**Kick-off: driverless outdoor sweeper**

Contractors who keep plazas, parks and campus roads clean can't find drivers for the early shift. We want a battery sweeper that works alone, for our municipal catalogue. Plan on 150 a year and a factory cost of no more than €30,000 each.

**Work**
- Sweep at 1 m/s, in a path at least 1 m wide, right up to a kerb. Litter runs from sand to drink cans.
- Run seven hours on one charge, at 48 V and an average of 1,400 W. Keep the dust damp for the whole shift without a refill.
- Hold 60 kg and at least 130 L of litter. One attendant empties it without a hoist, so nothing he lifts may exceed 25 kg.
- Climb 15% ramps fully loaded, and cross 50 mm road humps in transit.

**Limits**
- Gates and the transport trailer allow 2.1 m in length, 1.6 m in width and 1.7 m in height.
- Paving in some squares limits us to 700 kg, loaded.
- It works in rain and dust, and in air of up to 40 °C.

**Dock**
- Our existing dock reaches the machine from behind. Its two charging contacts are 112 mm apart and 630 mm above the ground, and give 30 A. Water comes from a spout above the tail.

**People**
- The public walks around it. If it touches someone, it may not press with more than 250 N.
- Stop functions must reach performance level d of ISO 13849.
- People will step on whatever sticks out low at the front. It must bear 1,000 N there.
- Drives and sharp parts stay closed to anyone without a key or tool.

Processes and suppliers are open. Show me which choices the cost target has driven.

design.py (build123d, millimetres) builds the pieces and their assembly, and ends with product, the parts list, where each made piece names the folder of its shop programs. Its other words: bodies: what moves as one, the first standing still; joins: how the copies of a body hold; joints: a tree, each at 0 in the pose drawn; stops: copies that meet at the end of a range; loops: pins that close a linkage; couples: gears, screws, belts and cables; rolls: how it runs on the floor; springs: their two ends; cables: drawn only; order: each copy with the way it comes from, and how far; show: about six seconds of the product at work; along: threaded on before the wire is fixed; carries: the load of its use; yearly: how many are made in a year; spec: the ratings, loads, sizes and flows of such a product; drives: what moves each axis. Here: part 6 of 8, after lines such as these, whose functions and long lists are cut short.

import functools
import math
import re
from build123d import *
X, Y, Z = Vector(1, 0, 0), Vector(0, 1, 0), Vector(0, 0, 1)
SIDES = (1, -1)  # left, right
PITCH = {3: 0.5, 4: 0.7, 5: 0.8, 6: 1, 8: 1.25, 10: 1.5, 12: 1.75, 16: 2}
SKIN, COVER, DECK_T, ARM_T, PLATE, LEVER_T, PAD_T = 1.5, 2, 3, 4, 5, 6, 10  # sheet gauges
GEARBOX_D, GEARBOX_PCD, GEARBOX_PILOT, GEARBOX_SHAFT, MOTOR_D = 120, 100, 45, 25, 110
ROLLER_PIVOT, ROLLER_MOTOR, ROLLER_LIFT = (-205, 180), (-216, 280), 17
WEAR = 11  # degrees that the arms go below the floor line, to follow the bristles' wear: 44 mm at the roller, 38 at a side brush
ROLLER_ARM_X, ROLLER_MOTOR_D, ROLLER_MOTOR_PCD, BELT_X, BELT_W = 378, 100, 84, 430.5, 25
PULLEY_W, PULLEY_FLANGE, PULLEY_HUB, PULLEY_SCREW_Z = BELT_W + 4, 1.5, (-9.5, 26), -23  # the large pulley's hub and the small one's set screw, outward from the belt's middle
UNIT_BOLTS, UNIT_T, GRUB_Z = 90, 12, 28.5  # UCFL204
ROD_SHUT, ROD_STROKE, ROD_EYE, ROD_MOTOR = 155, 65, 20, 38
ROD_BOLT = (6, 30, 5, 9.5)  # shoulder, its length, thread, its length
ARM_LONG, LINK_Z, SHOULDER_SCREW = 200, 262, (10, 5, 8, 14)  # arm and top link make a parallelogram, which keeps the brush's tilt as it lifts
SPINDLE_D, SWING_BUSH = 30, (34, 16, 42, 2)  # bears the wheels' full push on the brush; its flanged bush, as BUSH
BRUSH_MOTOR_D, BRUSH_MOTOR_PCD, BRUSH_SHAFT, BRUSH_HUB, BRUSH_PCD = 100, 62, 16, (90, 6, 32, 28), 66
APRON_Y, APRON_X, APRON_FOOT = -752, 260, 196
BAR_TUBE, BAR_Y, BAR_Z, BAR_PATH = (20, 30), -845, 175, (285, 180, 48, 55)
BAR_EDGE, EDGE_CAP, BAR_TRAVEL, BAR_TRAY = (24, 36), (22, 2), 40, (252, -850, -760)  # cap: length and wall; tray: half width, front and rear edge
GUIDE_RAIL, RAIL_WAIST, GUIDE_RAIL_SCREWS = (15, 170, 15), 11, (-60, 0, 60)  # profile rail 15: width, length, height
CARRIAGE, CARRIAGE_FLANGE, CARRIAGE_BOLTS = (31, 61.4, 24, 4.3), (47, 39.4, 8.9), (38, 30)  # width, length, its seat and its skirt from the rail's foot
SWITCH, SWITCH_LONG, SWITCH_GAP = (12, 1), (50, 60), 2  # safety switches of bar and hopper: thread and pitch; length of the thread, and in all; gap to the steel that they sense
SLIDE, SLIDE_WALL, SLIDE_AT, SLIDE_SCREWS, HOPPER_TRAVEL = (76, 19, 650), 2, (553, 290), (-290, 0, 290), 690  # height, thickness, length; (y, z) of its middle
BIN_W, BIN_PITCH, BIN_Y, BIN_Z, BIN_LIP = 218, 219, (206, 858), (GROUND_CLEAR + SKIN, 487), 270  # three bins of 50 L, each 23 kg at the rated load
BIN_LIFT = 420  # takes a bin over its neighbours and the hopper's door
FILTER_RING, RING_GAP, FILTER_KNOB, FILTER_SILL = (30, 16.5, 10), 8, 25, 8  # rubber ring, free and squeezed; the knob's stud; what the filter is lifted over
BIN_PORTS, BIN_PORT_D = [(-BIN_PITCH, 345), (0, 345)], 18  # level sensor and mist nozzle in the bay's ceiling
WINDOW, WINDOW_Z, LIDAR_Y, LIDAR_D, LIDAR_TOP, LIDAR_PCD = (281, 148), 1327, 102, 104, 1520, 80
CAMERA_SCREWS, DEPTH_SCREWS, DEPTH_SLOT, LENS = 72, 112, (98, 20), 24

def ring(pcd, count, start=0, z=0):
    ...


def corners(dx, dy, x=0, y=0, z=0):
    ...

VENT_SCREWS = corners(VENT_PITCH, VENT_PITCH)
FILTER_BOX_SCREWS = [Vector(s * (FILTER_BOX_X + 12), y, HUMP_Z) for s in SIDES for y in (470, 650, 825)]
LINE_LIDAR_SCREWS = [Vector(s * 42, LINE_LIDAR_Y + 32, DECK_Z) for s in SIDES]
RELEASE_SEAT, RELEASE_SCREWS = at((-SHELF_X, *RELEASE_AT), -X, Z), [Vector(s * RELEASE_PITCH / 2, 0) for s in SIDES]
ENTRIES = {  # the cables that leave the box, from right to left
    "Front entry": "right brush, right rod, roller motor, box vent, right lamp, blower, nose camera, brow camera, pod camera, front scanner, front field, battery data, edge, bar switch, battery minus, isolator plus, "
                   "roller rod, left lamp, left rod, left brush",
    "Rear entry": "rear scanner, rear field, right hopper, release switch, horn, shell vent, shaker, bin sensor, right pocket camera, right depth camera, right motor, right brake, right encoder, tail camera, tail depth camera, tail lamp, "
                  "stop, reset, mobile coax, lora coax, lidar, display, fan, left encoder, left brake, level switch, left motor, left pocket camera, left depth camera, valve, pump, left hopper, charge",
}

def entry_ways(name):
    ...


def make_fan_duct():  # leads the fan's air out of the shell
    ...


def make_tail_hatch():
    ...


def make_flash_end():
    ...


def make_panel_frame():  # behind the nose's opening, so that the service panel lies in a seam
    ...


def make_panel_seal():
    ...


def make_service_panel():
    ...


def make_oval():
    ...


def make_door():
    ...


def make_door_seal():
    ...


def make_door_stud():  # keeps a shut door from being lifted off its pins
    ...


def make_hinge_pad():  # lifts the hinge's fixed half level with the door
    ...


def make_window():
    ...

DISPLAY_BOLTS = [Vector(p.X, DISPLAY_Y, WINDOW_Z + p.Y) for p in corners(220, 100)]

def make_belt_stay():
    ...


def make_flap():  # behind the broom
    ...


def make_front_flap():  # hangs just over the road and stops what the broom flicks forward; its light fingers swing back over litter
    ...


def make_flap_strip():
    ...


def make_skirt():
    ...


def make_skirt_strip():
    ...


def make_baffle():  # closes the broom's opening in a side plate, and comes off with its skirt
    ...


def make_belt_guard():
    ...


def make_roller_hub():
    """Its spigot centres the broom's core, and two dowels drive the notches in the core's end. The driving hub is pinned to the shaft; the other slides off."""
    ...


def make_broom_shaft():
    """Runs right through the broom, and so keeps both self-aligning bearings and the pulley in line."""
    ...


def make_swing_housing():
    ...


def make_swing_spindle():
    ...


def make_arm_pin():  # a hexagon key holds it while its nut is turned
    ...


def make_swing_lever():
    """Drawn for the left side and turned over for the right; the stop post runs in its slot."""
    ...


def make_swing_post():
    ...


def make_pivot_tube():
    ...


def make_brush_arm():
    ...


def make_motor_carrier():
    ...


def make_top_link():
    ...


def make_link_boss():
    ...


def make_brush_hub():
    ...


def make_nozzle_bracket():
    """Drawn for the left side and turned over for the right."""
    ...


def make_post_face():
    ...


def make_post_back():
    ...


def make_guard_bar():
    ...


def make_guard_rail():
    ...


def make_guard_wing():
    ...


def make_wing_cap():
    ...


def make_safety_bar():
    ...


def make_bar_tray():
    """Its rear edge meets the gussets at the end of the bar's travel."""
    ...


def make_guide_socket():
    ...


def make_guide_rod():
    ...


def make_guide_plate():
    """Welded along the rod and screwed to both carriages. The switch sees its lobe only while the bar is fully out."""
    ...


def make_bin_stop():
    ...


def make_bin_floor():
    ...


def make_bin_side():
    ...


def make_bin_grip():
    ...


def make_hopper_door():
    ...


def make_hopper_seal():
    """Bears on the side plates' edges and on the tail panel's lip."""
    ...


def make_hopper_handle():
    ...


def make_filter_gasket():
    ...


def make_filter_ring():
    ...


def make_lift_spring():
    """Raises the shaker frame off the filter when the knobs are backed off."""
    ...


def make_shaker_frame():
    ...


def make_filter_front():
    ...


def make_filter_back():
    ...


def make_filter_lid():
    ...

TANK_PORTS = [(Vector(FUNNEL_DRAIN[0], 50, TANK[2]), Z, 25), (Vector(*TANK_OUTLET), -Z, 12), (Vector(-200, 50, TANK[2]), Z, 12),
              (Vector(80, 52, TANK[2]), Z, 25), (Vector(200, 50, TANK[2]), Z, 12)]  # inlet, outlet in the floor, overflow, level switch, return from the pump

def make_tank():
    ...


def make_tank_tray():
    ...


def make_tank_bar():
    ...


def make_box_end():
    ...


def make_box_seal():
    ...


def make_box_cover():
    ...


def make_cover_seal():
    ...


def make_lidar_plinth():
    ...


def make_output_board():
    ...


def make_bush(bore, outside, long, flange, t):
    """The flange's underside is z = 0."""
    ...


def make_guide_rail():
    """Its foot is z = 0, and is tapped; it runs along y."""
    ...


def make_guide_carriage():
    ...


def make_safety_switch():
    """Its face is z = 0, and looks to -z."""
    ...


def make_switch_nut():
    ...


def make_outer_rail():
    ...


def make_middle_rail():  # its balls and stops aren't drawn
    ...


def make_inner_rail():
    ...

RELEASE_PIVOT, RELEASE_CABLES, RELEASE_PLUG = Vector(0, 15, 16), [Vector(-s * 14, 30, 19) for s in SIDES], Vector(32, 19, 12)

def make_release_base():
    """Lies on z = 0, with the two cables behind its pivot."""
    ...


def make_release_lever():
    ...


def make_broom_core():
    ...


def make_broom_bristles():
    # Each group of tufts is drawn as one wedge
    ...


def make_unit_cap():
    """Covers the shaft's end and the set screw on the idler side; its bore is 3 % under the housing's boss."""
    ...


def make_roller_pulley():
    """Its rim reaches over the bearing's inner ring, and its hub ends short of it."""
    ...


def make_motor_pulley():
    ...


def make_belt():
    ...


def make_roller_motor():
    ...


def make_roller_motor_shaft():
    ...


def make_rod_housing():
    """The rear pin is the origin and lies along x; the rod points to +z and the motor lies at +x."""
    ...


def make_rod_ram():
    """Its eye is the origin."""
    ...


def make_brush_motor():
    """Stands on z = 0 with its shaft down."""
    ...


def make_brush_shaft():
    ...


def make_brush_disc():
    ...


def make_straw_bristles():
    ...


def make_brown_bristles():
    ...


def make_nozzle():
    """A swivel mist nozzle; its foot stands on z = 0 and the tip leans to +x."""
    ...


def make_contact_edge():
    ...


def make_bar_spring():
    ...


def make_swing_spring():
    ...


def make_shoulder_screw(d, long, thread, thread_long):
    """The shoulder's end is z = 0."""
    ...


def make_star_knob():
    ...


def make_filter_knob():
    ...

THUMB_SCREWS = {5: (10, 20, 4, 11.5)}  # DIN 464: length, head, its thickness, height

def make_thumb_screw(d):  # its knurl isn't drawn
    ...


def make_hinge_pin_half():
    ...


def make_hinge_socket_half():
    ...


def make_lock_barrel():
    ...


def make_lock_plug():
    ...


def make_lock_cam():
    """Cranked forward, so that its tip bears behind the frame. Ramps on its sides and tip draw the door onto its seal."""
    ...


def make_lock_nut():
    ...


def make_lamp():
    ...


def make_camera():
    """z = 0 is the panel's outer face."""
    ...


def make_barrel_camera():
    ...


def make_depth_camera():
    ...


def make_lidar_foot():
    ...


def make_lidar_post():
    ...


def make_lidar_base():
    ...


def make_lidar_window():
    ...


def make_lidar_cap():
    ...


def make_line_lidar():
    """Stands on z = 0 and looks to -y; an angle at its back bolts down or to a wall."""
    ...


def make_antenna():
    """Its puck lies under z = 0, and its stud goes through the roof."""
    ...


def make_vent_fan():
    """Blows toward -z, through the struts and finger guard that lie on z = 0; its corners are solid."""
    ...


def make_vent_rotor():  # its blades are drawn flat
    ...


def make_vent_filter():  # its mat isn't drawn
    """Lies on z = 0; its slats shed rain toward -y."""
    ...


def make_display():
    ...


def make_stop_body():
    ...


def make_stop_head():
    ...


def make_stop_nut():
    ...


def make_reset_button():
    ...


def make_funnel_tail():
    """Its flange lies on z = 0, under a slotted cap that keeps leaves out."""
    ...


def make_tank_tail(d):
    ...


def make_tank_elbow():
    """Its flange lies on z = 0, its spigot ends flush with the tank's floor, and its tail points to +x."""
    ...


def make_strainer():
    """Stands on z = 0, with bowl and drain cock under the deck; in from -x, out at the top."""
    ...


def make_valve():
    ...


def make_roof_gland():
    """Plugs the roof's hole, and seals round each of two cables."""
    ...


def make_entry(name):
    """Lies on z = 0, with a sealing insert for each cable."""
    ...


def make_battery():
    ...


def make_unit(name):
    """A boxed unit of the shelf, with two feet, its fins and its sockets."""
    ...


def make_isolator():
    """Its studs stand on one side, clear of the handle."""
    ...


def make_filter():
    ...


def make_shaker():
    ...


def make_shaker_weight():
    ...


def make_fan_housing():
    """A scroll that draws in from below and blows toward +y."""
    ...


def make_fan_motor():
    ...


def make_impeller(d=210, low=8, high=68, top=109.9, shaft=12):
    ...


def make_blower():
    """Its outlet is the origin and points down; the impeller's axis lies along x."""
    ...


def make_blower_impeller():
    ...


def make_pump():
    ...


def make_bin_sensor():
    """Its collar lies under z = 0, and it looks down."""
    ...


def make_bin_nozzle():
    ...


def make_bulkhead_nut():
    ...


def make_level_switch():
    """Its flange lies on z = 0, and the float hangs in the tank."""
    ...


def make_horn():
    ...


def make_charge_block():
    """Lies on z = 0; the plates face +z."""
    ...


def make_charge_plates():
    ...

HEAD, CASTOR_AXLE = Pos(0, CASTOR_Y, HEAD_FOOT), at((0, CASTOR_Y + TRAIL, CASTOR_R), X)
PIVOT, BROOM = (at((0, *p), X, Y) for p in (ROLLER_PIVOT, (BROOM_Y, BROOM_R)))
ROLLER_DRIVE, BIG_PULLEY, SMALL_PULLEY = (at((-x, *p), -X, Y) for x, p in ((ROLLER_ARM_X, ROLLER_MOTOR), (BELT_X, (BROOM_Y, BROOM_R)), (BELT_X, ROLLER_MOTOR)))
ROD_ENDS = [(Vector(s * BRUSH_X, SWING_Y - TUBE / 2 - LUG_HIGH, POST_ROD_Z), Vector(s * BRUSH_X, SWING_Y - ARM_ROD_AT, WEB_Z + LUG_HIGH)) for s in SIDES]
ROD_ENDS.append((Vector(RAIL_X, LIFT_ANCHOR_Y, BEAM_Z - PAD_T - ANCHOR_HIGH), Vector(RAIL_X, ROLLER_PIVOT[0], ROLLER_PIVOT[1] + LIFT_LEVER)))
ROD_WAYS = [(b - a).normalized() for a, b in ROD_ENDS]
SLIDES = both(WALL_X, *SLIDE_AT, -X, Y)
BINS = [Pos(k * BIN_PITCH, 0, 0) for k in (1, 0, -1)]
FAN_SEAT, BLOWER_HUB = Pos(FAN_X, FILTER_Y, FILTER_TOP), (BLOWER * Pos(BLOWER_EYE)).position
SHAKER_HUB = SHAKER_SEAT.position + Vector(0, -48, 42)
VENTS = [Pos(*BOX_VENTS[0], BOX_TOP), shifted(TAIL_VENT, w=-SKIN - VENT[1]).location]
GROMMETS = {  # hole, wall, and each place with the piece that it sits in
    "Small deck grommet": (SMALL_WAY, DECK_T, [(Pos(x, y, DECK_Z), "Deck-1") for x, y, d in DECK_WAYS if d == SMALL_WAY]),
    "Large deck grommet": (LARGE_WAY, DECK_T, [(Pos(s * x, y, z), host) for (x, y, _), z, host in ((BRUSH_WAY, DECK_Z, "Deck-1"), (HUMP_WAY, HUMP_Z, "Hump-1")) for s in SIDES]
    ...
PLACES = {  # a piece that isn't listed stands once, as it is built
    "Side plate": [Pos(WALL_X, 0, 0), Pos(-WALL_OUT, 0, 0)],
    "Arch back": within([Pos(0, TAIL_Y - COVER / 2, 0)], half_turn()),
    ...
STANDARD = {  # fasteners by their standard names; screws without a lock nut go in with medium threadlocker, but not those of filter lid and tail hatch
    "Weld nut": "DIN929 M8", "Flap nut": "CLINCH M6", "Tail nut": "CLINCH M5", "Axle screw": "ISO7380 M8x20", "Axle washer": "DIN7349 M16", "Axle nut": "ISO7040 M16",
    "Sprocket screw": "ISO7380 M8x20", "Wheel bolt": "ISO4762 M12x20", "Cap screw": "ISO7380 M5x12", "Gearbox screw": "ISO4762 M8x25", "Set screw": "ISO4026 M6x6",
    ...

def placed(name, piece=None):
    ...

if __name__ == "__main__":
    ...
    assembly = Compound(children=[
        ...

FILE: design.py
        *placed("Unit cap", make_unit_cap()),  # Unit cap
        *placed("Arm nut"),  # Arm nut
        *placed("Roller hub", make_roller_hub()),  # Roller hub
        *placed("Dowel"),  # Dowel
        *placed("Broom shaft", make_broom_shaft()),  # Broom shaft
        *placed("Hub pin"),  # Hub pin
        *placed("Broom core", make_broom_core()),  # Broom core
        *placed("Broom bristles", make_broom_bristles()),  # Broom bristles
        *placed("Roller motor", make_roller_motor()),  # Roller motor
        *placed("Roller motor shaft", make_roller_motor_shaft()),  # Roller motor shaft
        *placed("Roller motor screw"),  # Roller motor screw
        *placed("Roller pulley", make_roller_pulley()),  # Roller pulley
        *placed("Pulley pin"),  # Pulley pin
        *placed("Motor pulley", make_motor_pulley()),  # Motor pulley
        *placed("Pulley screw"),  # Pulley screw
        *placed("Belt", make_belt()),  # Belt
        *placed("Belt stay", make_belt_stay()),  # Belt stay
        *placed("Belt guard", make_belt_guard()),  # Belt guard
        *placed("Belt guard screw"),  # Belt guard screw
        *placed("Rod housing", make_rod_housing()),  # Rod housing
        *placed("Rod ram", make_rod_ram()),  # Rod ram
        *placed("Rod bolt", make_shoulder_screw(*ROD_BOLT)),  # Rod bolt
        *placed("Rod nut"),  # Rod nut
        *placed("Baffle", make_baffle()),  # Baffle
        *placed("Baffle nut"),  # Baffle nut
        *placed("Baffle screw"),  # Baffle screw
        *placed("Skirt", make_skirt()),  # Skirt
        *placed("Skirt strip", make_skirt_strip()),  # Skirt strip
        *placed("Skirt screw"),  # Skirt screw
        *placed("Front flap", make_front_flap()),  # Front flap
        *placed("Front flap screw"),  # Front flap screw
        *placed("Flap", make_flap()),  # Flap
        *placed("Flap strip", make_flap_strip()),  # Flap strip
        *placed("Flap screw"),  # Flap screw
        *placed("Swing housing", make_swing_housing()),  # Swing housing
        *placed("Swing bush", make_bush(SPINDLE_D, *SWING_BUSH)),  # Swing bush
        *placed("Housing screw"),  # Housing screw
        *placed("Swing spindle", make_swing_spindle()),  # Swing spindle
        *placed("Spindle washer"),  # Spindle washer
        *placed("Spindle nut"),  # Spindle nut
        *placed("Swing lever", make_swing_lever()),  # Swing lever
        *placed("Swing post", make_swing_post()),  # Swing post
        *placed("Pivot tube", make_pivot_tube()),  # Pivot tube
        *placed("Swing spring", make_swing_spring()),  # Swing spring
        *placed("Link boss", make_link_boss()),  # Link boss
        *placed("Top link", make_top_link()),  # Top link
        *placed("Brush arm", make_brush_arm()),  # Brush arm
        *placed("Motor carrier", make_motor_carrier()),  # Motor carrier
        *placed("Bracket nut"),  # Bracket nut
        *placed("Shoulder screw", make_shoulder_screw(*SHOULDER_SCREW)),  # Shoulder screw
        *placed("Carrier nut"),  # Carrier nut
        *placed("Arm pin", make_arm_pin()),  # Arm pin
        *placed("Pivot washer"),  # Pivot washer
        *placed("Pivot nut"),  # Pivot nut
        *placed("Brush motor", make_brush_motor()),  # Brush motor
        *placed("Brush shaft", make_brush_shaft()),  # Brush shaft
        *placed("Brush motor screw"),  # Brush motor screw
        *placed("Brush hub", make_brush_hub()),  # Brush hub
        *placed("Brush pin"),  # Brush pin
        *placed("Brush disc", make_brush_disc()),  # Brush disc
        *placed("Straw bristles", make_straw_bristles()),  # Straw bristles
        *placed("Brown bristles", make_brown_bristles()),  # Brown bristles
        *placed("Disc screw"),  # Disc screw
        *placed("Nozzle bracket", make_nozzle_bracket()),  # Nozzle bracket
        *placed("Nozzle", make_nozzle()),  # Nozzle
        *placed("Nozzle screw"),  # Nozzle screw
        *placed("Post back", make_post_back()),  # Post back
        *placed("Post face", make_post_face()),  # Post face
        *placed("Weld nut"),  # Weld nut
        *placed("Guard bar", make_guard_bar()),  # Guard bar
        *placed("Guard rail", make_guard_rail()),  # Guard rail
        *placed("Guard wing", make_guard_wing()),  # Guard wing
        *placed("Wing cap", make_wing_cap()),  # Wing cap
        *placed("Guard screw"),  # Guard screw
        *placed("Safety bar", make_safety_bar()),  # Safety bar
        *placed("Contact edge", make_contact_edge()),  # Contact edge
        *placed("Bar tray", make_bar_tray()),  # Bar tray
        *placed("Guide socket", make_guide_socket()),  # Guide socket
        *placed("Guide rod", make_guide_rod()),  # Guide rod
        *placed("Guide pin"),  # Guide pin
        *placed("Bar spring", make_bar_spring()),  # Bar spring
        *placed("Spring seat"),  # Spring seat
        *placed("Guide rail", make_guide_rail()),  # Guide rail
        *placed("Guide carriage", make_guide_carriage()),  # Guide carriage
        *placed("Guide plate", make_guide_plate()),  # Guide plate
        *placed("Carriage screw"),  # Carriage screw
        *placed("Guide screw"),  # Guide screw
        *placed("Safety switch", make_safety_switch()),  # Safety switch
        *placed("Switch nut", make_switch_nut()),  # Switch nut
        *placed("Outer rail", make_outer_rail()),  # Outer rail
        *placed("Middle rail", make_middle_rail()),  # Middle rail
        *placed("Inner rail", make_inner_rail()),  # Inner rail
        *placed("Rail screw"),  # Rail screw
        *placed("Tub screw"),  # Tub screw
        *placed("Tub nut"),  # Tub nut
        *placed("Bin stop", make_bin_stop()),  # Bin stop
        *placed("Bin floor", make_bin_floor()),  # Bin floor
        *placed("Bin side", make_bin_side()),  # Bin side
        *placed("Bin grip", make_bin_grip()),  # Bin grip
        *placed("Hopper door", make_hopper_door()),  # Hopper door
        *placed("Hopper seal", make_hopper_seal()),  # Hopper seal
        *placed("Hopper handle", make_hopper_handle()),  # Hopper handle
        *placed("Filter gasket", make_filter_gasket()),  # Filter gasket
        *placed("Filter", make_filter()),  # Filter
        *placed("Shaker frame", make_shaker_frame()),  # Shaker frame
        *placed("Shaker", make_shaker()),  # Shaker
        *placed("Shaker weight", make_shaker_weight()),  # Shaker weight
        *placed("Shaker stud"),  # Shaker stud
        *placed("Shaker nut"),  # Shaker nut
        *placed("Star knob", make_star_knob()),  # Star knob
        *placed("Lift spring", make_lift_spring()),  # Lift spring
        *placed("Filter ring", make_filter_ring()),  # Filter ring
        *placed("Filter knob", make_filter_knob()),  # Filter knob
        *placed("Filter front", make_filter_front()),  # Filter front
        *placed("Filter back", make_filter_back()),  # Filter back
        *placed("Filter lid", make_filter_lid()),  # Filter lid
        *placed("Lid nut"),  # Lid nut
        *placed("Lid screw"),  # Lid screw
        *placed("Filter box screw"),  # Filter box screw
        *placed("Fan housing", make_fan_housing()),  # Fan housing
        *placed("Fan motor", make_fan_motor()),  # Fan motor
        *placed("Impeller", make_impeller()),  # Impeller
        *placed("Fan nut"),  # Fan nut
        *placed("Fan screw"),  # Fan screw
        *placed("Tank tray", make_tank_tray()),  # Tank tray
        *placed("Tank", make_tank()),  # Tank
        *placed("Tank inlet", make_tank_tail(TANK_PORTS[0][2])),  # Tank inlet
        *placed("Tank outlet", make_tank_elbow()),  # Tank outlet
        *placed("Tank overflow", make_tank_tail(TANK_PORTS[2][2])),  # Tank overflow
        *placed("Tank return", make_tank_tail(TANK_PORTS[4][2])),  # Tank return
        *placed("Level switch", make_level_switch()),  # Level switch
        *placed("Bin sensor", make_bin_sensor()),  # Bin sensor
        *placed("Bin nozzle", make_bin_nozzle()),  # Bin nozzle
        *placed("Bulkhead nut", make_bulkhead_nut()),  # Bulkhead nut
        *placed("Tank bar", make_tank_bar()),  # Tank bar
        *placed("Tie rod"),  # Tie rod
        *placed("Tie nut"),  # Tie nut
        *placed("Pump", make_pump()),  # Pump
        *placed("Strainer", make_strainer()),  # Strainer
        *placed("Valve", make_valve()),  # Valve

        *placed("Blower", make_blower()),  # Blower
        *placed("Blower impeller", make_blower_impeller()),  # Blower impeller
        *placed("Horn", make_horn()),  # Horn
        *placed("Foot screw"),  # Foot screw
        *placed("Slot screw"),  # Slot screw
        *placed("Battery", make_battery()),  # Battery
        *placed("Battery bolt"),  # Battery bolt
        *placed("Shelf screw"),  # Shelf screw
        *placed("Navigation computer", make_unit("Navigation computer")),  # Navigation computer
        *placed("Motor driver", make_unit("Motor driver")),  # Motor driver
        *placed("Converter", make_unit("Converter")),  # Converter
        *placed("Router", make_unit("Router")),  # Router
        *placed("Inertial unit", make_unit("Inertial unit")),  # Inertial unit
        *placed("Safety relay", make_unit("Safety relay")),  # Safety relay
        *placed("Contactor", make_unit("Contactor")),  # Contactor
        *placed("Fuse box", make_unit("Fuse box")),  # Fuse box
        *placed("Main fuse box", make_unit("Main fuse box")),  # Main fuse box
        *placed("Small fuse box", make_unit("Small fuse box")),  # Small fuse box
        *placed("Isolator", make_isolator()),  # Isolator
        *placed("Unit screw"),  # Unit screw
        *placed("Box seal", make_box_seal()),  # Box seal
        *placed("Box end", make_box_end()),  # Box end
        *placed("Box screw"),  # Box screw
        *placed("Cover nut"),  # Cover nut
        *placed("Cover seal", make_cover_seal()),  # Cover seal
        *placed("Box cover", make_box_cover()),  # Box cover
        *placed("Cover screw", make_thumb_screw(5)),  # Cover screw
        *placed("Vent fan", make_vent_fan()),  # Vent fan
        *placed("Vent rotor", make_vent_rotor()),  # Vent rotor
        *placed("Vent filter", make_vent_filter()),  # Vent filter
        *placed("Vent screw"),  # Vent screw
        *placed("Louvre screw"),  # Louvre screw
        *placed("Front entry", make_entry("Front entry")),  # Front entry
        *placed("Rear entry", make_entry("Rear entry")),  # Rear entry
        *placed("Entry nut"),  # Entry nut
        *placed("Entry screw"),  # Entry screw
        *placed("Plinth screw"),  # Plinth screw
        *placed("Standoff"),  # Standoff
        *placed("Output board", make_output_board()),  # Output board
        *placed("Board screw"),  # Board screw
        *placed("Lidar plinth", make_lidar_plinth()),  # Lidar plinth
        *placed("Line lidar", make_line_lidar()),  # Line lidar
        *placed("Charge block", make_charge_block()),  # Charge block
        *placed("Charge plates", make_charge_plates()),  # Charge plates
        *placed("Release base", make_release_base()),  # Release base
        *placed("Release lever", make_release_lever()),  # Release lever
        *placed("Tail screw"),  # Tail screw
        *placed("Scanner screw"),  # Scanner screw
        *placed("Release screw"),  # Release screw
        *placed("Flash end", make_flash_end()),  # Flash end
        *placed("Hinge pad", make_hinge_pad()),  # Hinge pad
        *placed("Hinge pin half", make_hinge_pin_half()),  # Hinge pin half
        *placed("Hinge socket half", make_hinge_socket_half()),  # Hinge socket half
        *placed("Door", make_door()),  # Door
        *placed("Door seal", make_door_seal()),  # Door seal
        *placed("Door stud", make_door_stud()),  # Door stud
        *placed("Lock barrel", make_lock_barrel()),  # Lock barrel
        *placed("Lock plug", make_lock_plug()),  # Lock plug
        *placed("Lock cam", make_lock_cam()),  # Lock cam
        *placed("Lock nut", make_lock_nut()),  # Lock nut
        *placed("Shell nut"),  # Shell nut
        *placed("Shell screw"),  # Shell screw
        *placed("Roof nut"),  # Roof nut
        *placed("Roof screw"),  # Roof screw
        *placed("Sealing washer"),  # Sealing washer
        *placed("Roof gland", make_roof_gland()),  # Roof gland
        *placed("Fan duct", make_fan_duct()),  # Fan duct
        *placed("Panel frame", make_panel_frame()),  # Panel frame
        *placed("Panel seal", make_panel_seal()),  # Panel seal
        *placed("Panel nut"),  # Panel nut
        *placed("Panel screw"),  # Panel screw
        *placed("Service panel", make_service_panel()),  # Service panel
        *placed("Oval", make_oval()),  # Oval
        *placed("Tail hatch", make_tail_hatch()),  # Tail hatch
        *placed("Hatch nut"),  # Hatch nut
        *placed("Hatch screw"),  # Hatch screw
        *placed("Window", make_window()),  # Window
        *placed("Display", make_display()),  # Display
        *placed("Display screw"),  # Display screw
        *placed("Lidar foot", make_lidar_foot()),  # Lidar foot
        *placed("Lidar base", make_lidar_base()),  # Lidar base
        *placed("Lidar window", make_lidar_window()),  # Lidar window
        *placed("Lidar cap", make_lidar_cap()),  # Lidar cap
        *placed("Lidar screw"),  # Lidar screw
        *placed("Lidar post", make_lidar_post()),  # Lidar post
        *placed("Antenna", make_antenna()),  # Antenna
        *placed("Antenna nut", make_bulkhead_nut()),  # Antenna nut
        *placed("Funnel tail", make_funnel_tail()),  # Funnel tail
        *placed("Lamp", make_lamp()),  # Lamp
        *placed("Camera", make_camera()),  # Camera
        *placed("Barrel camera", make_barrel_camera()),  # Barrel camera
        *placed("Depth camera", make_depth_camera()),  # Depth camera
        *placed("Camera screw"),  # Camera screw
        *placed("Stop body", make_stop_body()),  # Stop body
        *placed("Stop head", make_stop_head()),  # Stop head
        *placed("Stop nut", make_stop_nut()),  # Stop nut
        *placed("Reset button", make_reset_button()),  # Reset button
        *placed("Reset nut", make_stop_nut()),  # Reset nut
    ])


# ---------------------------------------------------------------- product
def every(*names):
    return [f"{name}-{k + 1}" for name in names for k in range(len(PLACES.get(name, [0])))]


def share(k, *names, of=2):
    """The copies of the left side (0), or of the right (1)."""
    return [copy for name in names for copies in [every(name)] for copy in copies[k * len(copies) // of:(k + 1) * len(copies) // of]]


def pick(name, *numbers):
    return [f"{name}-{n}" for n in numbers]


def place_of(copy):
    name, number = copy.rsplit("-", 1)
    return PLACES.get(name, [Location()])[int(number) - 1]


def put(copies, *moves, **more):
    """One step; moves lead from the place outward."""
    copies = [copies] if isinstance(copies, str) else copies
    if len(moves) == 1:
        more |= {"from": moves[0].normalized(), "travel": moves[0].length}
    return [{"put": copies, **({"path": list(moves)} if len(moves) > 1 else {}), **more}]


def fit(copies, travel=60, *then):
    """Steps for copies that come along their own z axis."""
    ways = {}
    for copy in copies:
        ways.setdefault(tuple(round(c, 6) for c in Plane(place_of(copy)).z_dir), []).append(copy)
    return [step for way, some in ways.items() for step in put(some, Vector(way) * travel, *then)]


def one_by_one(copies, *moves):
    return [step for copy in copies for step in put(copy, *moves)]


def group(name, steps, *moves, **more):
    return [{"group": name, "steps": steps}, *put("@" + name, *moves, **more)]


def with_nuts(sheet, nuts, *moves):
    """A sheet that has its clinch nuts pressed in before it is welded or fitted."""
    return group(sheet.lower(), put(sheet) + fit(nuts, 12), *moves)


def joined(how, copies, *hosts):
    return [[copy, host, how] for copy in ([copies] if isinstance(copies, str) else copies) for host in hosts]


def made(material, finish, *names):
    return {name: {"folder": name.lower().replace(" ", "_"), "material": material, "finish": finish} for name in names}


def bought(what, material, *parts, **more):
    """Parts of one bought unit: name, finish, grams, and threads if it has any."""
    return {name: {"bought": what, "material": material, "finish": finish, "grams": grams, **({"threads": threads[0]} if threads else {}), **more} for name, finish, grams, *threads in parts}


def threads(d, spots, way, male=False, pitch=None):
    return [{"male": male, "d": d, "pitch": pitch or PITCH[d], "from": Vector(*p), "to": Vector(*p) + way} for p in spots]


def hinge(name, on, moves, point, axis, **more):
    return {"name": name, "type": "hinge", "on": on, "moves": moves, "at": point, "axis": axis, **more}


def slide(name, on, moves, point, axis, **more):
    return hinge(name, on, moves, point, axis, **more) | {"type": "slide"}


SILVER, BLACK, ORANGE, RED = "#a2a6a8 paint", "#121316 paint", "#f4500f paint", "#a5342c paint"
S235, DC01, PLASTIC = "mild steel S235", "steel DC01", "black plastic"
PIECES = {
    **made(DC01, SILVER, "Hood", "Rear roof", "Tail slope", "Tail", "Tail hatch", "Upper nose", "Nose", "Nose sill", "Service panel", "Nose pod", "Panel frame", "Door", "Flash end", "Tower", "Tower front", "Tower back",
           "Slot wall", "Slot roof", *(f"{side} {name}" for name in ("hood cheek", "upper cheek", "lower cheek", "sill corner", "sill front", "sill", "flank", "rear flank", "pod", "pocket") for side in ("Left", "Right"))),
    **made(DC01, RED, "Left flash", "Right flash"),
    **made(DC01, ORANGE, "Funnel", "Wing cap"),
    **made(S235, ORANGE, "Post back", "Post face", "Guard bar", "Guard rail", "Guard wing"),
    **made(S235, SILVER, "Hinge pad", "Door stud", "Fan duct"),
    **made(DC01, BLACK, "Arch back", "Tunnel wall", "Bay ceiling", "Tail panel", "Left side cover", "Right side cover", "Baffle", "Display stand", "Hopper tub", "Hopper door",
           "Filter hood", "Filter front", "Filter back", "Filter lid", "Tank tray", "Belt guard", "Chain case", "Sprocket cap"),
    **made(S235, BLACK, "Deck", "Front bevel", "Front band", "Hump", "Left arch", "Right arch", "Side plate", "Cross tube", "Front tube", "Rail", "Bolt pad", "Castor pad", "Tunnel sill", "Apron", "Stop post", "Spring anchor", "Filter stop",
           "Doubler", "Dust strip", "Deflector", "Tank foot", "Case stay", "Guide shelf", "Guide socket", "Arm lug", "Bin stop", "Guide stop", "Guide plate", "Jack lug", "Scanner bracket",
           "Apron gusset", "Cover stay", "Belt stay", "Filter post", "Rod lug", "Anchor lug", "Blow tube", "Fork crown", "Fork leg", "Drive arm", "Idler arm", "Arm boss", "Lever boss", "Lift lever", "Swing lever",
           "Swing post", "Pivot tube", "Link boss", "Top link", "Brush arm", "Motor carrier", "Nozzle bracket", "Safety bar", "Bar tray", "Hopper handle", "Shaker frame", "Tank bar"),
    **made("structural steel S355", BLACK, "Swing spindle"),
    **made("alloy steel 42CrMo4", BLACK, "Guide rod"),
    **made(S235, "zinc steel", "Flap strip", "Skirt strip", "Bearing spacer", "Lidar plinth", "Gearbox yoke"),
    **made("alloy steel 42CrMo4", "zinc steel", "Stub axle"),
    **made("steel C45", "zinc steel", "Pivot shaft", "Broom shaft", "Wheel hub", "Castor head", "Roller hub", "Swing housing", "Arm pin", "Brush hub"),
    **made("aluminium 5052-H32", "aluminium", "Shelf", "Box hood", "Box end", "Box cover", "Bin floor", "Bin side"),
    **made("aluminium 6063-T6", "aluminium", "Bin grip"),
    **made("foam", "black rubber", "Door seal", "Hopper seal", "Filter gasket", "Panel seal", "Box seal", "Cover seal"),  # closed-cell EPDM
    **made("rubber NR", "black rubber", "Flap", "Front flap"),
    **made("rubber NBR", "black rubber", "Skirt"),
    **made("acrylic", "#4a1420 plastic", "Window"),
    **made("acrylic", "#b23a2c plastic", "Oval"),
    **made("ASA", "#f8714a plastic", "Wheel cap"),
    **made("HDPE", "white plastic", "Tank"),
    **made("spring steel", BLACK, "Bar spring"),
    **made("spring steel", "zinc steel", "Swing spring", "Lift spring"),
    **made("FR4", "green plastic", "Output board"),
    **{name: {"bought": standard} for name, standard in STANDARD.items()},
    **bought("hexagon weld nut DIN 929 M8", S235, ("Weld nut", "steel", 6, threads(8, [(0, 0, -0.8)], Z * 7.3))),
    **bought("hexagon weld nut DIN 929 M10", S235, ("Arm nut", "steel", 10, threads(10, [(0, 0, -0.8)], Z * 8.8))),
    **bought("large washer ISO 7093 M12", "steel", ("Pivot washer", "zinc steel", 22)),
    **bought("heavy washer DIN 7349 M16", "steel", ("Spindle washer", "zinc steel", 48)),
    **bought("heavy-duty spring pin ISO 8752 6 x 40", "spring steel", ("Hub pin", "oiled spring steel", 5)),
    **bought("heavy-duty spring pin ISO 8752 5 x 28", "spring steel", ("Guide pin", "oiled spring steel", 3)),
    **bought("clevis pin ISO 2341 B 6 x 45", "steel", ("Lock pin", "zinc steel", 11)),
    **bought("R-clip 1.6 mm for a 6 mm pin, DIN 11024", "spring steel", ("Lock clip", "zinc steel", 1), flexible=True),
    **bought("rubber isolating ring 30 x 16.5 x 10, 40 Shore A", "rubber NR", ("Filter ring", "black rubber", 6)),
    **bought("slotted spring pin ISO 8752 6 x 40", "spring steel", ("Pulley pin", "oiled spring steel", 5)),
    **bought("slotted spring pin ISO 8752 5 x 28", "spring steel", ("Brush pin", "oiled spring steel", 3)),
    **bought("bore circlip DIN 472 52 x 2, groove 55 x 2.15", "spring steel", ("Circlip", "blackened steel", 9), flexible=True),
    **bought("sealed ball bearing 6205-2RS, 25 x 52 x 15", "bearing steel 100Cr6", ("Bearing inner ring", "ground steel", 40), ("Bearing outer ring", "ground steel", 88)),
    **bought("tapered roller bearing ISO 355 30205, 25 x 52 x 16.25", "bearing steel 100Cr6", ("Taper cup", "ground steel", 50), ("Taper cone", "ground steel", 100)),
    **bought("rotary shaft seal 32 x 52 x 6, type A", "rubber NBR", ("Shaft seal", "black rubber", 16)),
    **bought("push-in dust cap for a 52 mm bore", "rubber NBR", ("Dust cap", "black rubber", 12)),
    **bought("flanged composite bush 20 x 23 x 11.5, flange 30", "steel, lined with bronze and PTFE", ("Bush", "bronze", 11)),
    **bought("flanged composite bush 30 x 34 x 16, flange 42", "steel, lined with bronze and PTFE", ("Swing bush", "bronze", 31)),
    **bought("profile rail 15, 170 long, tapped from below, corrosion-protected, with two sealed flanged carriages, 17 kN static each", "bearing steel",
             ("Guide rail", "ground steel", 245, threads(5, [(0, y) for y in GUIDE_RAIL_SCREWS], Z * 8)),
             ("Guide carriage", "ground steel", 170, threads(5, corners(*CARRIAGE_BOLTS, z=CARRIAGE[2]), Z * -CARRIAGE_FLANGE[2]))),
    **bought("fail-safe inductive switch M12 x 1, flush, range 4 mm, 24 V, two safety outputs, PL d, IP67", "stainless steel",
             ("Safety switch", "stainless steel", 30, threads(SWITCH[0], [(0, 0)], Z * SWITCH_LONG[0], True, SWITCH[1]))),
    **bought("panel nut M12 x 1", "brass, nickel-plated", ("Switch nut", "nickel", 4, threads(SWITCH[0], [(0, 0)], Z * 4, pitch=SWITCH[1]))),
    **bought("push-on end cap for a flange bearing UCFL204", "rubber NBR", ("Unit cap", "black rubber", 16)),
    **bought("heavy telescopic ball slide 76 x 19 x 650, over-travel 690, with end stops, 150 kg a pair", "steel",
             ("Outer rail", "zinc steel", 1040), ("Middle rail", "zinc steel", 1000), ("Inner rail", "zinc steel", 880)),
    **bought("over-centre hand lever for two Bowden cables, with a position switch 24 V", "steel and PA6", ("Release base", "zinc steel", 280), ("Release lever", "red plastic", 130)),
    **bought("two-bolt flange bearing UCFL204 for a 20 mm shaft", "cast iron and bearing steel", ("Unit housing", "green paint", 300), ("Unit outer ring", "bright steel", 88),
             ("Unit inner ring", "bright steel", 72, threads(6, [(16, 0, GRUB_Z)], X * -6))),
    **bought("solid rubber wheel 390 x 85 on a steel rim, 4 holes on 108, 350 kg", "rubber on steel", ("Tyre", "#2b2c30 rubber", 7700), ("Rim", BLACK, 2200)),
    **bought("plate sprocket 08B-1, 38 teeth, bored 70", "steel C45", ("Wheel sprocket", "steel", 790)),
    **bought("sprocket 08B-1, 15 teeth, bored 25 with keyway", "steel C45", ("Drive sprocket", "steel", 260, threads(6, [(22.5, 0, 14)], X * -6.7))),
    **bought("roller chain 08B-1, simplex, 86 pitches with its connecting link", "steel", ("Chain", "grey steel", 750)),
    **bought("planetary gear motor 48 V 750 W, 3000 rpm, 24:1, with 24 V 5 N m spring brake, cable release and safety encoder", "steel and aluminium", ("Gearbox", "grey paint", 5000, threads(8, ring(GEARBOX_PCD, 4), Z * -16)),
             ("Gearbox shaft", "steel", 335), ("Traction motor", BLACK, 3800), ("Brake", "zinc steel", 1200), ("Encoder", PLASTIC, 150)),
    **bought("castor wheel 250 x 60, polyurethane on iron, with two sealed ball bearings and sleeve, 600 kg", "cast iron and polyurethane", ("Castor wheel", "#2b2c30 plastic", 5200), ("Castor bearings", "steel", 550)),
    **bought("roller broom 300 x 700, 0.5 mm bristle, notched core", "PP", ("Broom core", PLASTIC, 1800), ("Broom bristles", "#6b4a2c plastic", 2600)),
    **bought("brushless motor 48 V 700 W, 2000 rpm, 14 mm keyed shaft, with Hall sensors", "steel and aluminium", ("Roller motor", BLACK, 5400, threads(6, ring(ROLLER_MOTOR_PCD, 4, 45), Z * -12)), ("Roller motor shaft", "steel", 135)),
    **bought(f"timing pulley HTD 5M, 80 teeth, {BELT_W} wide, bored 20", "aluminium", ("Roller pulley", "aluminium", 510)),
    **bought(f"timing pulley HTD 5M, 20 teeth, {BELT_W} wide, bored 14 with keyway", "steel", ("Motor pulley", "steel", 170, threads(4, [(14, 0, PULLEY_SCREW_Z)], X * -4.7))),
    **bought(f"timing belt HTD 5M, {BELT_W} wide, endless, 815 long, 163 teeth", "rubber CR", ("Belt", "black rubber", 83)),
    **bought(f"electric linear actuator 24 V, 750 N, 15 mm/s, stroke {ROD_STROKE}, self-locking, with end switches, eyes turned 90 degrees, IP65", "aluminium and steel",
             ("Rod housing", BLACK, 673), ("Rod ram", "chrome", 217)),
    **bought("brushless planetary gear motor 48 V 90 W, 100 rpm, driver built in, IP65", "steel and aluminium", ("Brush motor", "#24252a paint", 2300, threads(6, ring(BRUSH_MOTOR_PCD, 4, 45), Z * 12)), ("Brush shaft", "steel", 108)),
    **bought("side brush 500, 0.8 mm bristle on a moulded disc", "PP", ("Brush disc", "#1c1d20 plastic", 700), ("Straw bristles", "#c9a468 plastic", 550), ("Brown bristles", "#6e3f28 plastic", 550)),
    **bought("swivel mist nozzle 0.04 L/min at 5 bar for 6 mm tube, with anti-drip check valve", "brass, nickel-plated", ("Nozzle", "nickel", 90, threads(5, [(0, 0)], Z * 8))),
    **bought("safety contact edge 24 x 36 with end caps, 8k2 end resistor", "rubber EPDM", ("Contact edge", "#232327 rubber", 700)),
    **bought("socket shoulder screw, shoulder 10 x 5, thread M8 x 14", "steel", ("Shoulder screw", "blackened steel", 19, threads(8, [(0, 0)], Z * -14, True))),
    **bought("socket shoulder screw ISO 7379, shoulder 6 x 30, thread M5 x 9.5", "steel", ("Rod bolt", "blackened steel", 10, threads(5, [(0, 0)], Z * -9.5, True))),
    **bought("heavy washer DIN 7349 M16, 17 x 40 x 6", "steel", ("Axle washer", "zinc steel", 48)),
    **{name: {"bought": f"rubber grommet for a {d} mm hole in a {wall:g} mm wall", "material": "rubber EPDM", "finish": "black rubber", "grams": d // 7} for name, (d, wall, _) in GROMMETS.items()},
    **bought("star knob DIN 6336, 40 across, M8 x 16", "PA6 on a steel stud", ("Star knob", PLASTIC, 28, threads(8, [(0, 0)], Z * -16, True))),
    **bought("star knob 40 on a long neck, M8 x 25", "PA6 on a steel stud", ("Filter knob", PLASTIC, 40, threads(8, [(0, 0)], Z * -FILTER_KNOB, True))),
    **{name: {"bought": f"knurled thumb screw DIN 464 M{d} x {THUMB_SCREWS[d][0]}", "material": "stainless steel 303", "finish": "stainless steel", "grams": grams, "threads": threads(d, [(0, 0)], Z * -THUMB_SCREWS[d][0], True)}
       for name, d, grams in (("Cover screw", 5, 16),)},
    **bought("two-way cable gland for a 28 mm hole, IP66", "rubber EPDM", ("Roof gland", "black rubber", 8)),
    **{name: {"bought": f"cable entry plate 470 x 44 for {len(entry_ways(name))} cables, with gasket and strain relief, IP65", "material": "PA6 and TPE", "finish": PLASTIC, "grams": 180} for name in ENTRIES},
    **bought("brushless motor with axial fan 120 x 120 x 38 and finger guard, 24 V 7 W, 2800 rpm, 185 m3/h, IP55", "PBT-GF30", ("Vent fan", PLASTIC, 190), ("Vent rotor", "dark grey plastic", 124)),
    **bought("louvred vent with filter mat for a 120 mm fan, IP54", "ABS", ("Vent filter", "grey plastic", 110, threads(4, VENT_SCREWS, Z * 8))),
    **bought("puck antenna for 4G and LoRa, stud M18 x 1 with seal, two coaxial leads, IP67", "ASA", ("Antenna", PLASTIC, 180, threads(BIN_PORT_D, [(0, 0)], Z * 16, True, 1)),
             ("Antenna nut", "nickel", 8, threads(BIN_PORT_D, [(0, 0, SKIN)], Z * 4, pitch=1))),
    **bought("weld-on lift-off hinge, 10 across, 50 long", S235, ("Hinge pin half", BLACK, 18), ("Hinge socket half", BLACK, 11)),
    **bought("cam lock 19 x 16, cranked and ramped cam 50 of 4 mm steel, keyed alike", "zinc die-cast", ("Lock barrel", "chrome", 18, threads(19, [(0, 0)], Z * -16, True, 1)), ("Lock plug", "chrome", 15), ("Lock cam", "zinc steel", 42),
             ("Lock nut", "zinc steel", 3, threads(19, [(0, 0, -COVER)], Z * -3, pitch=1))),
    **bought("pleated panel filter 580 x 400 x 80, 3.5 m2, water-repellent, with pull tab", "polyester", ("Filter", "#e4e0d2 plastic", 2800)),
    **bought("vibration motor with eccentric weight, 24 V 40 W, 3000 rpm, 230 N", "steel", ("Shaker", "grey paint", 950), ("Shaker weight", "steel", 220)),
    **bought("brushless motor with radial fan, 48 V 150 W, 3000 rpm, driver built in", "steel and aluminium", ("Fan housing", "grey paint", 2200), ("Fan motor", BLACK, 1900), ("Impeller", "aluminium", 420)),
    **bought("brushless motor with radial blower, 48 V 120 W, 9000 rpm, driver built in, with intake guard", "PA6-GF30", ("Blower", PLASTIC, 900), ("Blower impeller", "grey plastic", 70)),
    **bought("diaphragm pump 24 V 30 W, 1 L/min, for continuous duty, with a relief valve at 5 bar and its return port", "PP and steel", ("Pump", PLASTIC, 690)),
    **bought("strainer for 10 mm hose, 100 mesh, with screw-off bowl and drain cock", "PP", ("Strainer", "grey plastic", 110)),
    **bought("solenoid valve 2/2, normally shut, 24 V 5 W, for 6 mm tube", "brass and PA6", ("Valve", PLASTIC, 160)),
    **bought("bulkhead mist nozzle 0.04 L/min at 5 bar, M18 x 1, for 6 mm tube, with anti-drip check valve", "brass, nickel-plated", ("Bin nozzle", "nickel", 60, threads(BIN_PORT_D, [(0, 0)], Z * 16, True, 1))),
    **bought("ultrasonic level sensor M18 x 1, 24 V 1 W, IP67", "PBT", ("Bin sensor", PLASTIC, 35, threads(BIN_PORT_D, [(0, 0)], Z * 48, True, 1))),
    **bought("panel nut M18 x 1", "brass, nickel-plated", ("Bulkhead nut", "nickel", 8, threads(BIN_PORT_D, [(0, 0, SKIN)], Z * 4, pitch=1))),
    **bought("float switch 24 V 0.5 A in a push-in seal for a 25 mm hole", "rubber EPDM and PP", ("Level switch", PLASTIC, 14)),
    **bought("horn 24 V 20 W", "steel", ("Horn", BLACK, 190)),
    **bought("spin-weld hose tail for a 25 mm hole", "HDPE", ("Tank inlet", PLASTIC, 8)),
    **bought("spin-weld hose tail for a 12 mm hole", "HDPE", ("Tank overflow", PLASTIC, 3)),
    **bought("spin-weld tail for a 10 mm hose", "HDPE", ("Tank return", PLASTIC, 3)),
    **bought("spin-weld elbow for a 12 mm hole", "HDPE", ("Tank outlet", PLASTIC, 6)),
    **bought("flanged hose tail 25 with a leaf strainer, bedded in sealant", "PVC", ("Funnel tail", PLASTIC, 12)),
    **bought("lithium iron phosphate battery 48 V 230 Ah in a steel case, with protection board, thermistors and 150 A fuse", "steel", ("Battery", "#2d4f86 paint", 85000)),
    **bought("fanless navigation computer 24 V 60 W, with CAN, Ethernet, USB and digital inputs", "aluminium", ("Navigation computer", "dark grey paint", 2000)),
    **bought("brushless motor driver 48 V 40 A, CAN, with safe torque off", "aluminium", ("Motor driver", BLACK, 600)),
    **bought("DC converter 48 V to 24 V 25 A", "aluminium", ("Converter", "aluminium", 700)),
    **bought("4G router with LoRa, two antenna sockets and an Ethernet switch that feeds 24 V through its ports, 24 V 8 W", "aluminium", ("Router", "grey paint", 300)),
    **bought("inertial unit 5 V 0.5 W, USB", "aluminium", ("Inertial unit", "red paint", 50)),
    **bought("configurable two-channel safety relay 24 V, with a speed and direction monitor for two encoders, inputs for stop, contact edge, switches, lidar fields and reset, and timed outputs",
             "PA6", ("Safety relay", "yellow plastic", 600)),
    **bought("contactor 48 V 200 A, 24 V coil, with precharge and a feedback contact", "PA6", ("Contactor", PLASTIC, 430)),
    **bought("fuse box 58 V 150 A: main fuse, two branches and minus bus", "PA6", ("Main fuse box", PLASTIC, 260)),
    **bought("fuse box 58 V 150 A: seven branches, minus bus and CAN junction", "PA6", ("Fuse box", PLASTIC, 380)),
    **bought("fuse box 32 V 30 A: six branches and minus bus", "PA6", ("Small fuse box", PLASTIC, 140)),
    **bought("battery isolator 48 V 200 A", "PA6", ("Isolator", "red plastic", 260)),
    **bought("single-line safety lidar 24 V 4 W, Ethernet, with field outputs, IP67", "PC", ("Line lidar", PLASTIC, 250)),
    **bought("3D lidar, 16 lines, 150 m, 24 V 12 W, Ethernet", "aluminium", ("Lidar foot", "#3a3634 paint", 200, threads(5, ring(LIDAR_PCD, 4, 45), Z * 11)), ("Lidar base", "#d8dadc paint", 400),
             ("Lidar window", "#10202c plastic", 330), ("Lidar cap", "#d8dadc paint", 70), ("Lidar post", "nickel", 2)),
    **bought("red LED matrix 272 x 140, 24 V 20 W", "PC", ("Display", "#5a0e14 plastic", 380, threads(4, [(p.X, p.Z - WINDOW_Z) for p in DISPLAY_BOLTS], Z * 8))),
    **bought("LED light bar 240, 24 V 5 W", "PC", ("Lamp", "#fff6dc plastic", 70)),
    **bought("panel camera 5 V 2 W, USB", "aluminium", ("Camera", BLACK, 90, threads(3, [(s * CAMERA_SCREWS / 2, 0, -SKIN) for s in SIDES], Z * -7))),
    **bought("barrel camera 24 mm, 5 V 2 W, USB", "aluminium", ("Barrel camera", "#2a2c2e paint", 40)),
    **bought("depth camera 5 V 3 W, USB", "aluminium", ("Depth camera", BLACK, 120, threads(3, [(s * DEPTH_SCREWS / 2, 0, -SKIN) for s in SIDES], Z * -7))),
    **bought("emergency stop, IP65, for a 22 mm hole, twist release, 2 NC", "PA6", ("Stop body", "yellow plastic", 30, threads(22, [(0, 0)], Z * -13, True, 1.5)), ("Stop head", "red plastic", 14),
             ("Stop nut", "grey plastic", 4, threads(22, [(0, 0, -SKIN)], Z * -6, pitch=1.5))),
    **bought("flush push button, IP65, for a 22 mm hole, 24 V, 1 NO", "PA6", ("Reset button", "#2d5fb0 plastic", 30, threads(22, [(0, 0)], Z * -13, True, 1.5)),
             ("Reset nut", "grey plastic", 4, threads(22, [(0, 0, -SKIN)], Z * -6, pitch=1.5))),
    **bought("charge contact block 60 V 30 A, with a relay that only the dock closes", "PA6 and copper", ("Charge block", PLASTIC, 380), ("Charge plates", "copper", 300)),
}

DOWN = -Z
SHELL_SIDE = ("hood cheek", "flash", "upper cheek", "flank", "lower cheek", "sill corner", "sill front", "sill")
bodies = {
    "frame": ["Deck-1"],
    "fork": ["Stub axle-3", "Axle washer-3", *pick("Axle nut", 3, 4), *share(2, "Axle screw", of=3), *every("Fork crown", "Fork leg", "Taper cone", "Castor bearings", "Castor bolt")],
    "castor wheel": ["Castor wheel-1"],
    "roller arms": every("Pivot shaft", "Arm boss", "Lever boss", "Lift lever", "Idler arm", "Drive arm", "Boss bolt", "Boss nut", "Lock pin", "Lock clip", "Unit housing", "Unit outer ring", "Unit bolt", "Roller motor", "Roller motor screw", "Belt")
    + every("Arm nut", "Unit cap", "Belt stay", "Belt guard", "Belt guard screw") + ["Rod bolt-6", "Rod nut-6"],
    "roller": every("Broom shaft", "Hub pin", "Roller hub", "Dowel", "Broom core", "Broom bristles", "Unit inner ring", "Roller pulley", "Pulley pin") + pick("Set screw", 3, 4),
    "roller rotor": every("Roller motor shaft", "Motor pulley", "Pulley screw"),
    "impeller": ["Impeller-1"],
    "blower impeller": ["Blower impeller-1"],
    "shaker weight": ["Shaker weight-1"],
    "box vent": ["Vent rotor-1"],
    "shell vent": ["Vent rotor-2"],
    "safety bar": every("Safety bar", "Contact edge", "Bar tray", "Guide socket", "Guide rod", "Guide pin", "Guide plate", "Guide carriage", "Carriage screw", "Bar grommet"),
    "hopper": every("Hopper tub", "Hopper door", "Hopper seal", "Hopper handle", "Bin stop", "Inner rail", "Tub screw", "Tub nut") + pick("Lock barrel", 3, 4) + pick("Lock nut", 3, 4),
    "left slide": ["Middle rail-1"],
    "right slide": ["Middle rail-2"],
    **{f"bin {k + 1}": share(k, "Bin floor", "Bin side", "Bin grip", of=3) for k in range(3)},
    "brake release": ["Release lever-1"],
}
UNLOCKED, STAGE = {"left hopper lock": 90, "right hopper lock": 90}, HOPPER_TRAVEL / 2
joints = [
    hinge("castor swivel", "frame", "fork", HEAD.position, Z),
    hinge("castor wheel", "fork", "castor wheel", CASTOR_AXLE.position, X),
    hinge("roller lift", "frame", "roller arms", PIVOT.position, X, range=[-WEAR, ROLLER_LIFT]),
    hinge("roller", "roller arms", "roller", BROOM.position, -X),  # the bristles move forward on the floor and throw the litter over the top
    hinge("roller motor", "roller arms", "roller rotor", ROLLER_DRIVE.position, -X),
    hinge("fan", "frame", "impeller", FAN_SEAT.position, Z),
    hinge("blower", "frame", "blower impeller", BLOWER_HUB, Y),
    hinge("shaker", "frame", "shaker weight", SHAKER_HUB, Y),
    *[hinge(name, "frame", name, seat.position, Plane(seat).z_dir) for name, seat in zip(("box vent", "shell vent"), VENTS)],
    slide("safety bar", "frame", "safety bar", (0, APRON_Y, BAR_Z), Y, range=[0, BAR_TRAVEL]),
    slide("left slide", "frame", "left slide", SLIDES[0].position, Y, range=[0, STAGE], after=UNLOCKED),
    slide("right slide", "frame", "right slide", SLIDES[1].position, Y, range=[0, STAGE], after=UNLOCKED | {"left slide": STAGE}),
    slide("hopper", "left slide", "hopper", SLIDES[0].position, Y, range=[0, STAGE], after=UNLOCKED | dict.fromkeys(("left slide", "right slide"), STAGE)),
    *[slide(f"bin {k + 1}", "hopper", f"bin {k + 1}", place.position + Vector(0, sum(BIN_Y) / 2, BIN_Z[0]), Z, range=[0, BIN_LIFT], comes_out=True, holds_by="hand",
            after=UNLOCKED | dict.fromkeys(("left slide", "right slide", "hopper"), STAGE)) for k, place in enumerate(BINS)],
    hinge("brake release", "frame", "brake release", (RELEASE_SEAT * Pos(RELEASE_PIVOT)).position, -Z, range=[0, 90], holds_by=["Release base-1", "Release lever-1"],
          after={"right lock": 90, "right door": 90}),
]
stops = [
    {"joint": "safety bar", "at": 0, "between": ["Guide plate-1", "Guide stop-1"]},
    {"joint": "safety bar", "at": BAR_TRAVEL, "between": ["Bar tray-1", "Apron gusset-1"]},
    {"joint": "left slide", "at": 0, "between": ["Hopper seal-1", "Side plate-1"]},
    *[{"joint": f"bin {n}", "at": 0, "between": [f"Bin floor-{n}", "Hopper tub-1"]} for n in (1, 2, 3)],
]
couples = [{"follows": "roller motor", "drive": "roller", "between": ["Motor pulley-1", "Roller pulley-1"], "belt": "Belt-1"}]
# Torques are N m and speeds degrees a second at the joint. A push rod's "brake" is its self-locking screw
drives = [
    {"joint": "roller", "by": ["Roller motor-1", "Roller motor shaft-1"], "rated": 13, "peak": 26, "speed": 3000},
    {"joint": "roller lift", "by": ["Rod housing-3", "Rod ram-3"], "rated": 92, "peak": 98, "speed": 6.6, "brake": True},
    {"joint": "fan", "by": ["Fan motor-1", "Impeller-1"], "rated": 0.47, "peak": 0.9, "speed": 18000},
    {"joint": "blower", "by": ["Blower-1", "Blower impeller-1"], "rated": 0.12, "peak": 0.25, "speed": 54000},
    {"joint": "shaker", "by": ["Shaker-1", "Shaker weight-1"], "rated": 0.12, "peak": 0.3, "speed": 18000},
    *[{"joint": name, "by": [f"Vent fan-{n}", f"Vent rotor-{n}"], "rated": 0.015, "peak": 0.03, "speed": 16800} for n, name in enumerate(("box vent", "shell vent"), 1)],
]
loops, springs = [], []

HUMP_NUTS, SHELF_NUTS = every("Deck nut")[-len(FILTER_BOX_SCREWS):], every("Unit nut")[:-len(LINE_LIDAR_SCREWS)]
DECK_NUTS = [nut for nut in every("Deck nut", "Foot nut", "Unit nut") if nut not in HUMP_NUTS + SHELF_NUTS]

# Steel is welded MAG; aluminium and the shell are welded TIG, and the shell's seams are ground flush; the tank's hose tails are spin-welded.
joins = [
    *joined("weld", every("Front bevel", "Side plate", "Cross tube", "Front tube", "Rail", "Stop post", "Spring anchor", "Blow tube", "Tank foot", "Bolt pad", "Doubler", "Deflector"), "Deck-1"),
    *joined("weld", every("Tank foot"), "Tank tray-1"),
    ["Front band-1", "Front bevel-1", "weld"],
    *joined("weld", every("Cross tube", "Hump", "Tunnel wall", "Tunnel sill", "Bay ceiling", "Tail panel"), *every("Side plate")),
    *joined("weld", every("Cross tube", "Front tube", "Castor pad"), *every("Rail")),
    *joined("weld", every("Anchor lug"), "Castor pad-1"),
    *joined("weld", every("Front tube", "Guide shelf", "Apron gusset"), "Apron-1"),
    *joined("weld", every("Filter post", "Filter stop", "Left arch", "Right arch", "Arch back"), "Hump-1"),
    *joined("press", DECK_NUTS, "Deck-1"),
    *joined("press", HUMP_NUTS, "Hump-1"),
    *joined("press", SHELF_NUTS, "Shelf-1"),
    *joined("press", every("Shaker stud"), "Shaker frame-1"),
    *joined("press", every("Flap nut"), "Tunnel wall-1"),
    *joined("press", every("Tail nut"), "Tail panel-1"),
    *joined("press", every("Scanner nut"), "Scanner bracket-1"),
    *joined("press", every("Release nut"), "Shelf-1"),
    ["Scanner bracket-1", "Side plate-2", "weld"], ["Slot roof-1", "Slot wall-1", "weld"], ["Unit cap-1", "Unit housing-1", "press"],
    *joined("press", every("Taper cup", "Shaft seal", "Dust cap"), "Castor head-1"),
    *joined("weld", every("Fork leg"), "Fork crown-1"),
    *joined("weld", every("Lift lever"), "Lever boss-1"),
    ["Idler arm-1", "Arm boss-1", "weld"], ["Drive arm-1", "Arm boss-2", "weld"], ["Pulley pin-1", "Roller pulley-1", "press"], ["Hub pin-1", "Roller hub-2", "press"], ["Lock clip-1", "Lock pin-1", "snap"],
    *joined("weld", share(0, "Arm nut"), "Idler arm-1"),
    *joined("weld", share(1, "Arm nut") + every("Belt stay"), "Drive arm-1"),
    *joined("weld", every("Guard bar", "Guard rail"), *every("Post back")),
    *joined("weld", every("Guide socket", "Bar tray"), "Safety bar-1"),
    ["Contact edge-1", "Safety bar-1", "glue"],
    *joined("weld", every("Hopper tub", "Hopper handle"), "Hopper door-1"),
    *joined("glue", every("Hopper seal"), "Hopper door-1"),
    ["Bin stop-1", "Hopper tub-1", "weld"],
    *joined("press", every("Tub nut"), "Hopper tub-1"),
    *[join for k in range(3) for join in joined("weld", share(k, "Bin floor", "Bin grip", of=3), *share(k, "Bin side", of=3))],
    *joined("weld", every("Box end"), "Box hood-1"),
    *joined("press", every("Entry nut"), "Box hood-1"),
    ["Box seal-1", "Shelf-1", "glue"],
    ["Filter gasket-1", "Hump-1", "glue"],
    *joined("weld", every("Filter front", "Filter back"), "Filter hood-1"),
    *joined("press", every("Lid nut"), "Filter back-1"),
    *joined("press", every("Fan nut"), "Filter hood-1"),
    *joined("weld", every("Tank inlet", "Tank outlet", "Tank overflow", "Tank return"), "Tank-1"),
    ["Level switch-1", "Tank-1", "snap"],
    ["Tank-1", "Tank tray-1", "rests"],  # the bar and its tie rods also clamp it into the tray
    ["Charge plates-1", "Charge block-1", "glue"],
    *joined("press", every("Standoff"), "Shelf-1"),
    *joined("weld", every("Rear roof", "Upper nose", "Nose pod"), "Hood-1"),
    *joined("weld", every("Rear roof", "Tail", "Fan duct"), "Tail slope-1"),
    *joined("weld", every("Upper nose", "Nose sill"), "Nose-1"),
    *joined("press", every("Roof nut")[:6], "Hood-1"),
    *joined("press", every("Roof nut")[6:], "Rear roof-1"),
    ["Panel frame-1", "Upper nose-1", "weld"], ["Panel seal-1", "Panel frame-1", "glue"], ["Roof gland-1", "Hood-1", "snap"],
    *joined("press", every("Panel nut"), "Panel frame-1"),
    *joined("press", every("Hatch nut"), "Tail-1"),

    *joined("weld", every("Tower front", "Tower back"), "Tower-1"),
    ["Window-1", "Tower front-1", "glue"], ["Oval-1", "Service panel-1", "glue"], ["Funnel tail-1", "Funnel-1", "glue"],
    *[[f"{name}-{n}", host, "snap"] for name, (_, _, spots) in GROMMETS.items() for n, (_, host) in enumerate(spots, 1)],
    ["Lamp-3", "Tail slope-1", "glue"], ["Barrel camera-1", "Nose pod-1", "glue"],
]

# A push rod lifts its arm, and sets how far down it may hang: it goes down until its brush motor's current shows the set pressure.
# Its pin runs in a slot, so the road can always raise the arm; each loop is closed with the arm hanging on the pin at the end of that slot
for k, name in enumerate(("left", "right", "roller")):
    carrier, lifted = (f"{name} post", f"{name} arm") if k < 2 else ("frame", "roller arms")
    shut = ROD_SHUT - (ROD_ENDS[k][1] - ROD_ENDS[k][0]).length
    bodies |= {f"{name} rod": [f"Rod housing-{k + 1}"], f"{name} ram": [f"Rod ram-{k + 1}"]}
    joints += [hinge(f"{name} rod tilt", carrier, f"{name} rod", ROD_ENDS[k][0], X), slide(f"{name} rod", f"{name} rod", f"{name} ram", ROD_ENDS[k][1], ROD_WAYS[k], range=[shut, shut + ROD_STROKE])]
    loops.append({"between": [f"{name} ram", lifted], "at": ROD_ENDS[k][1], "axis": X})
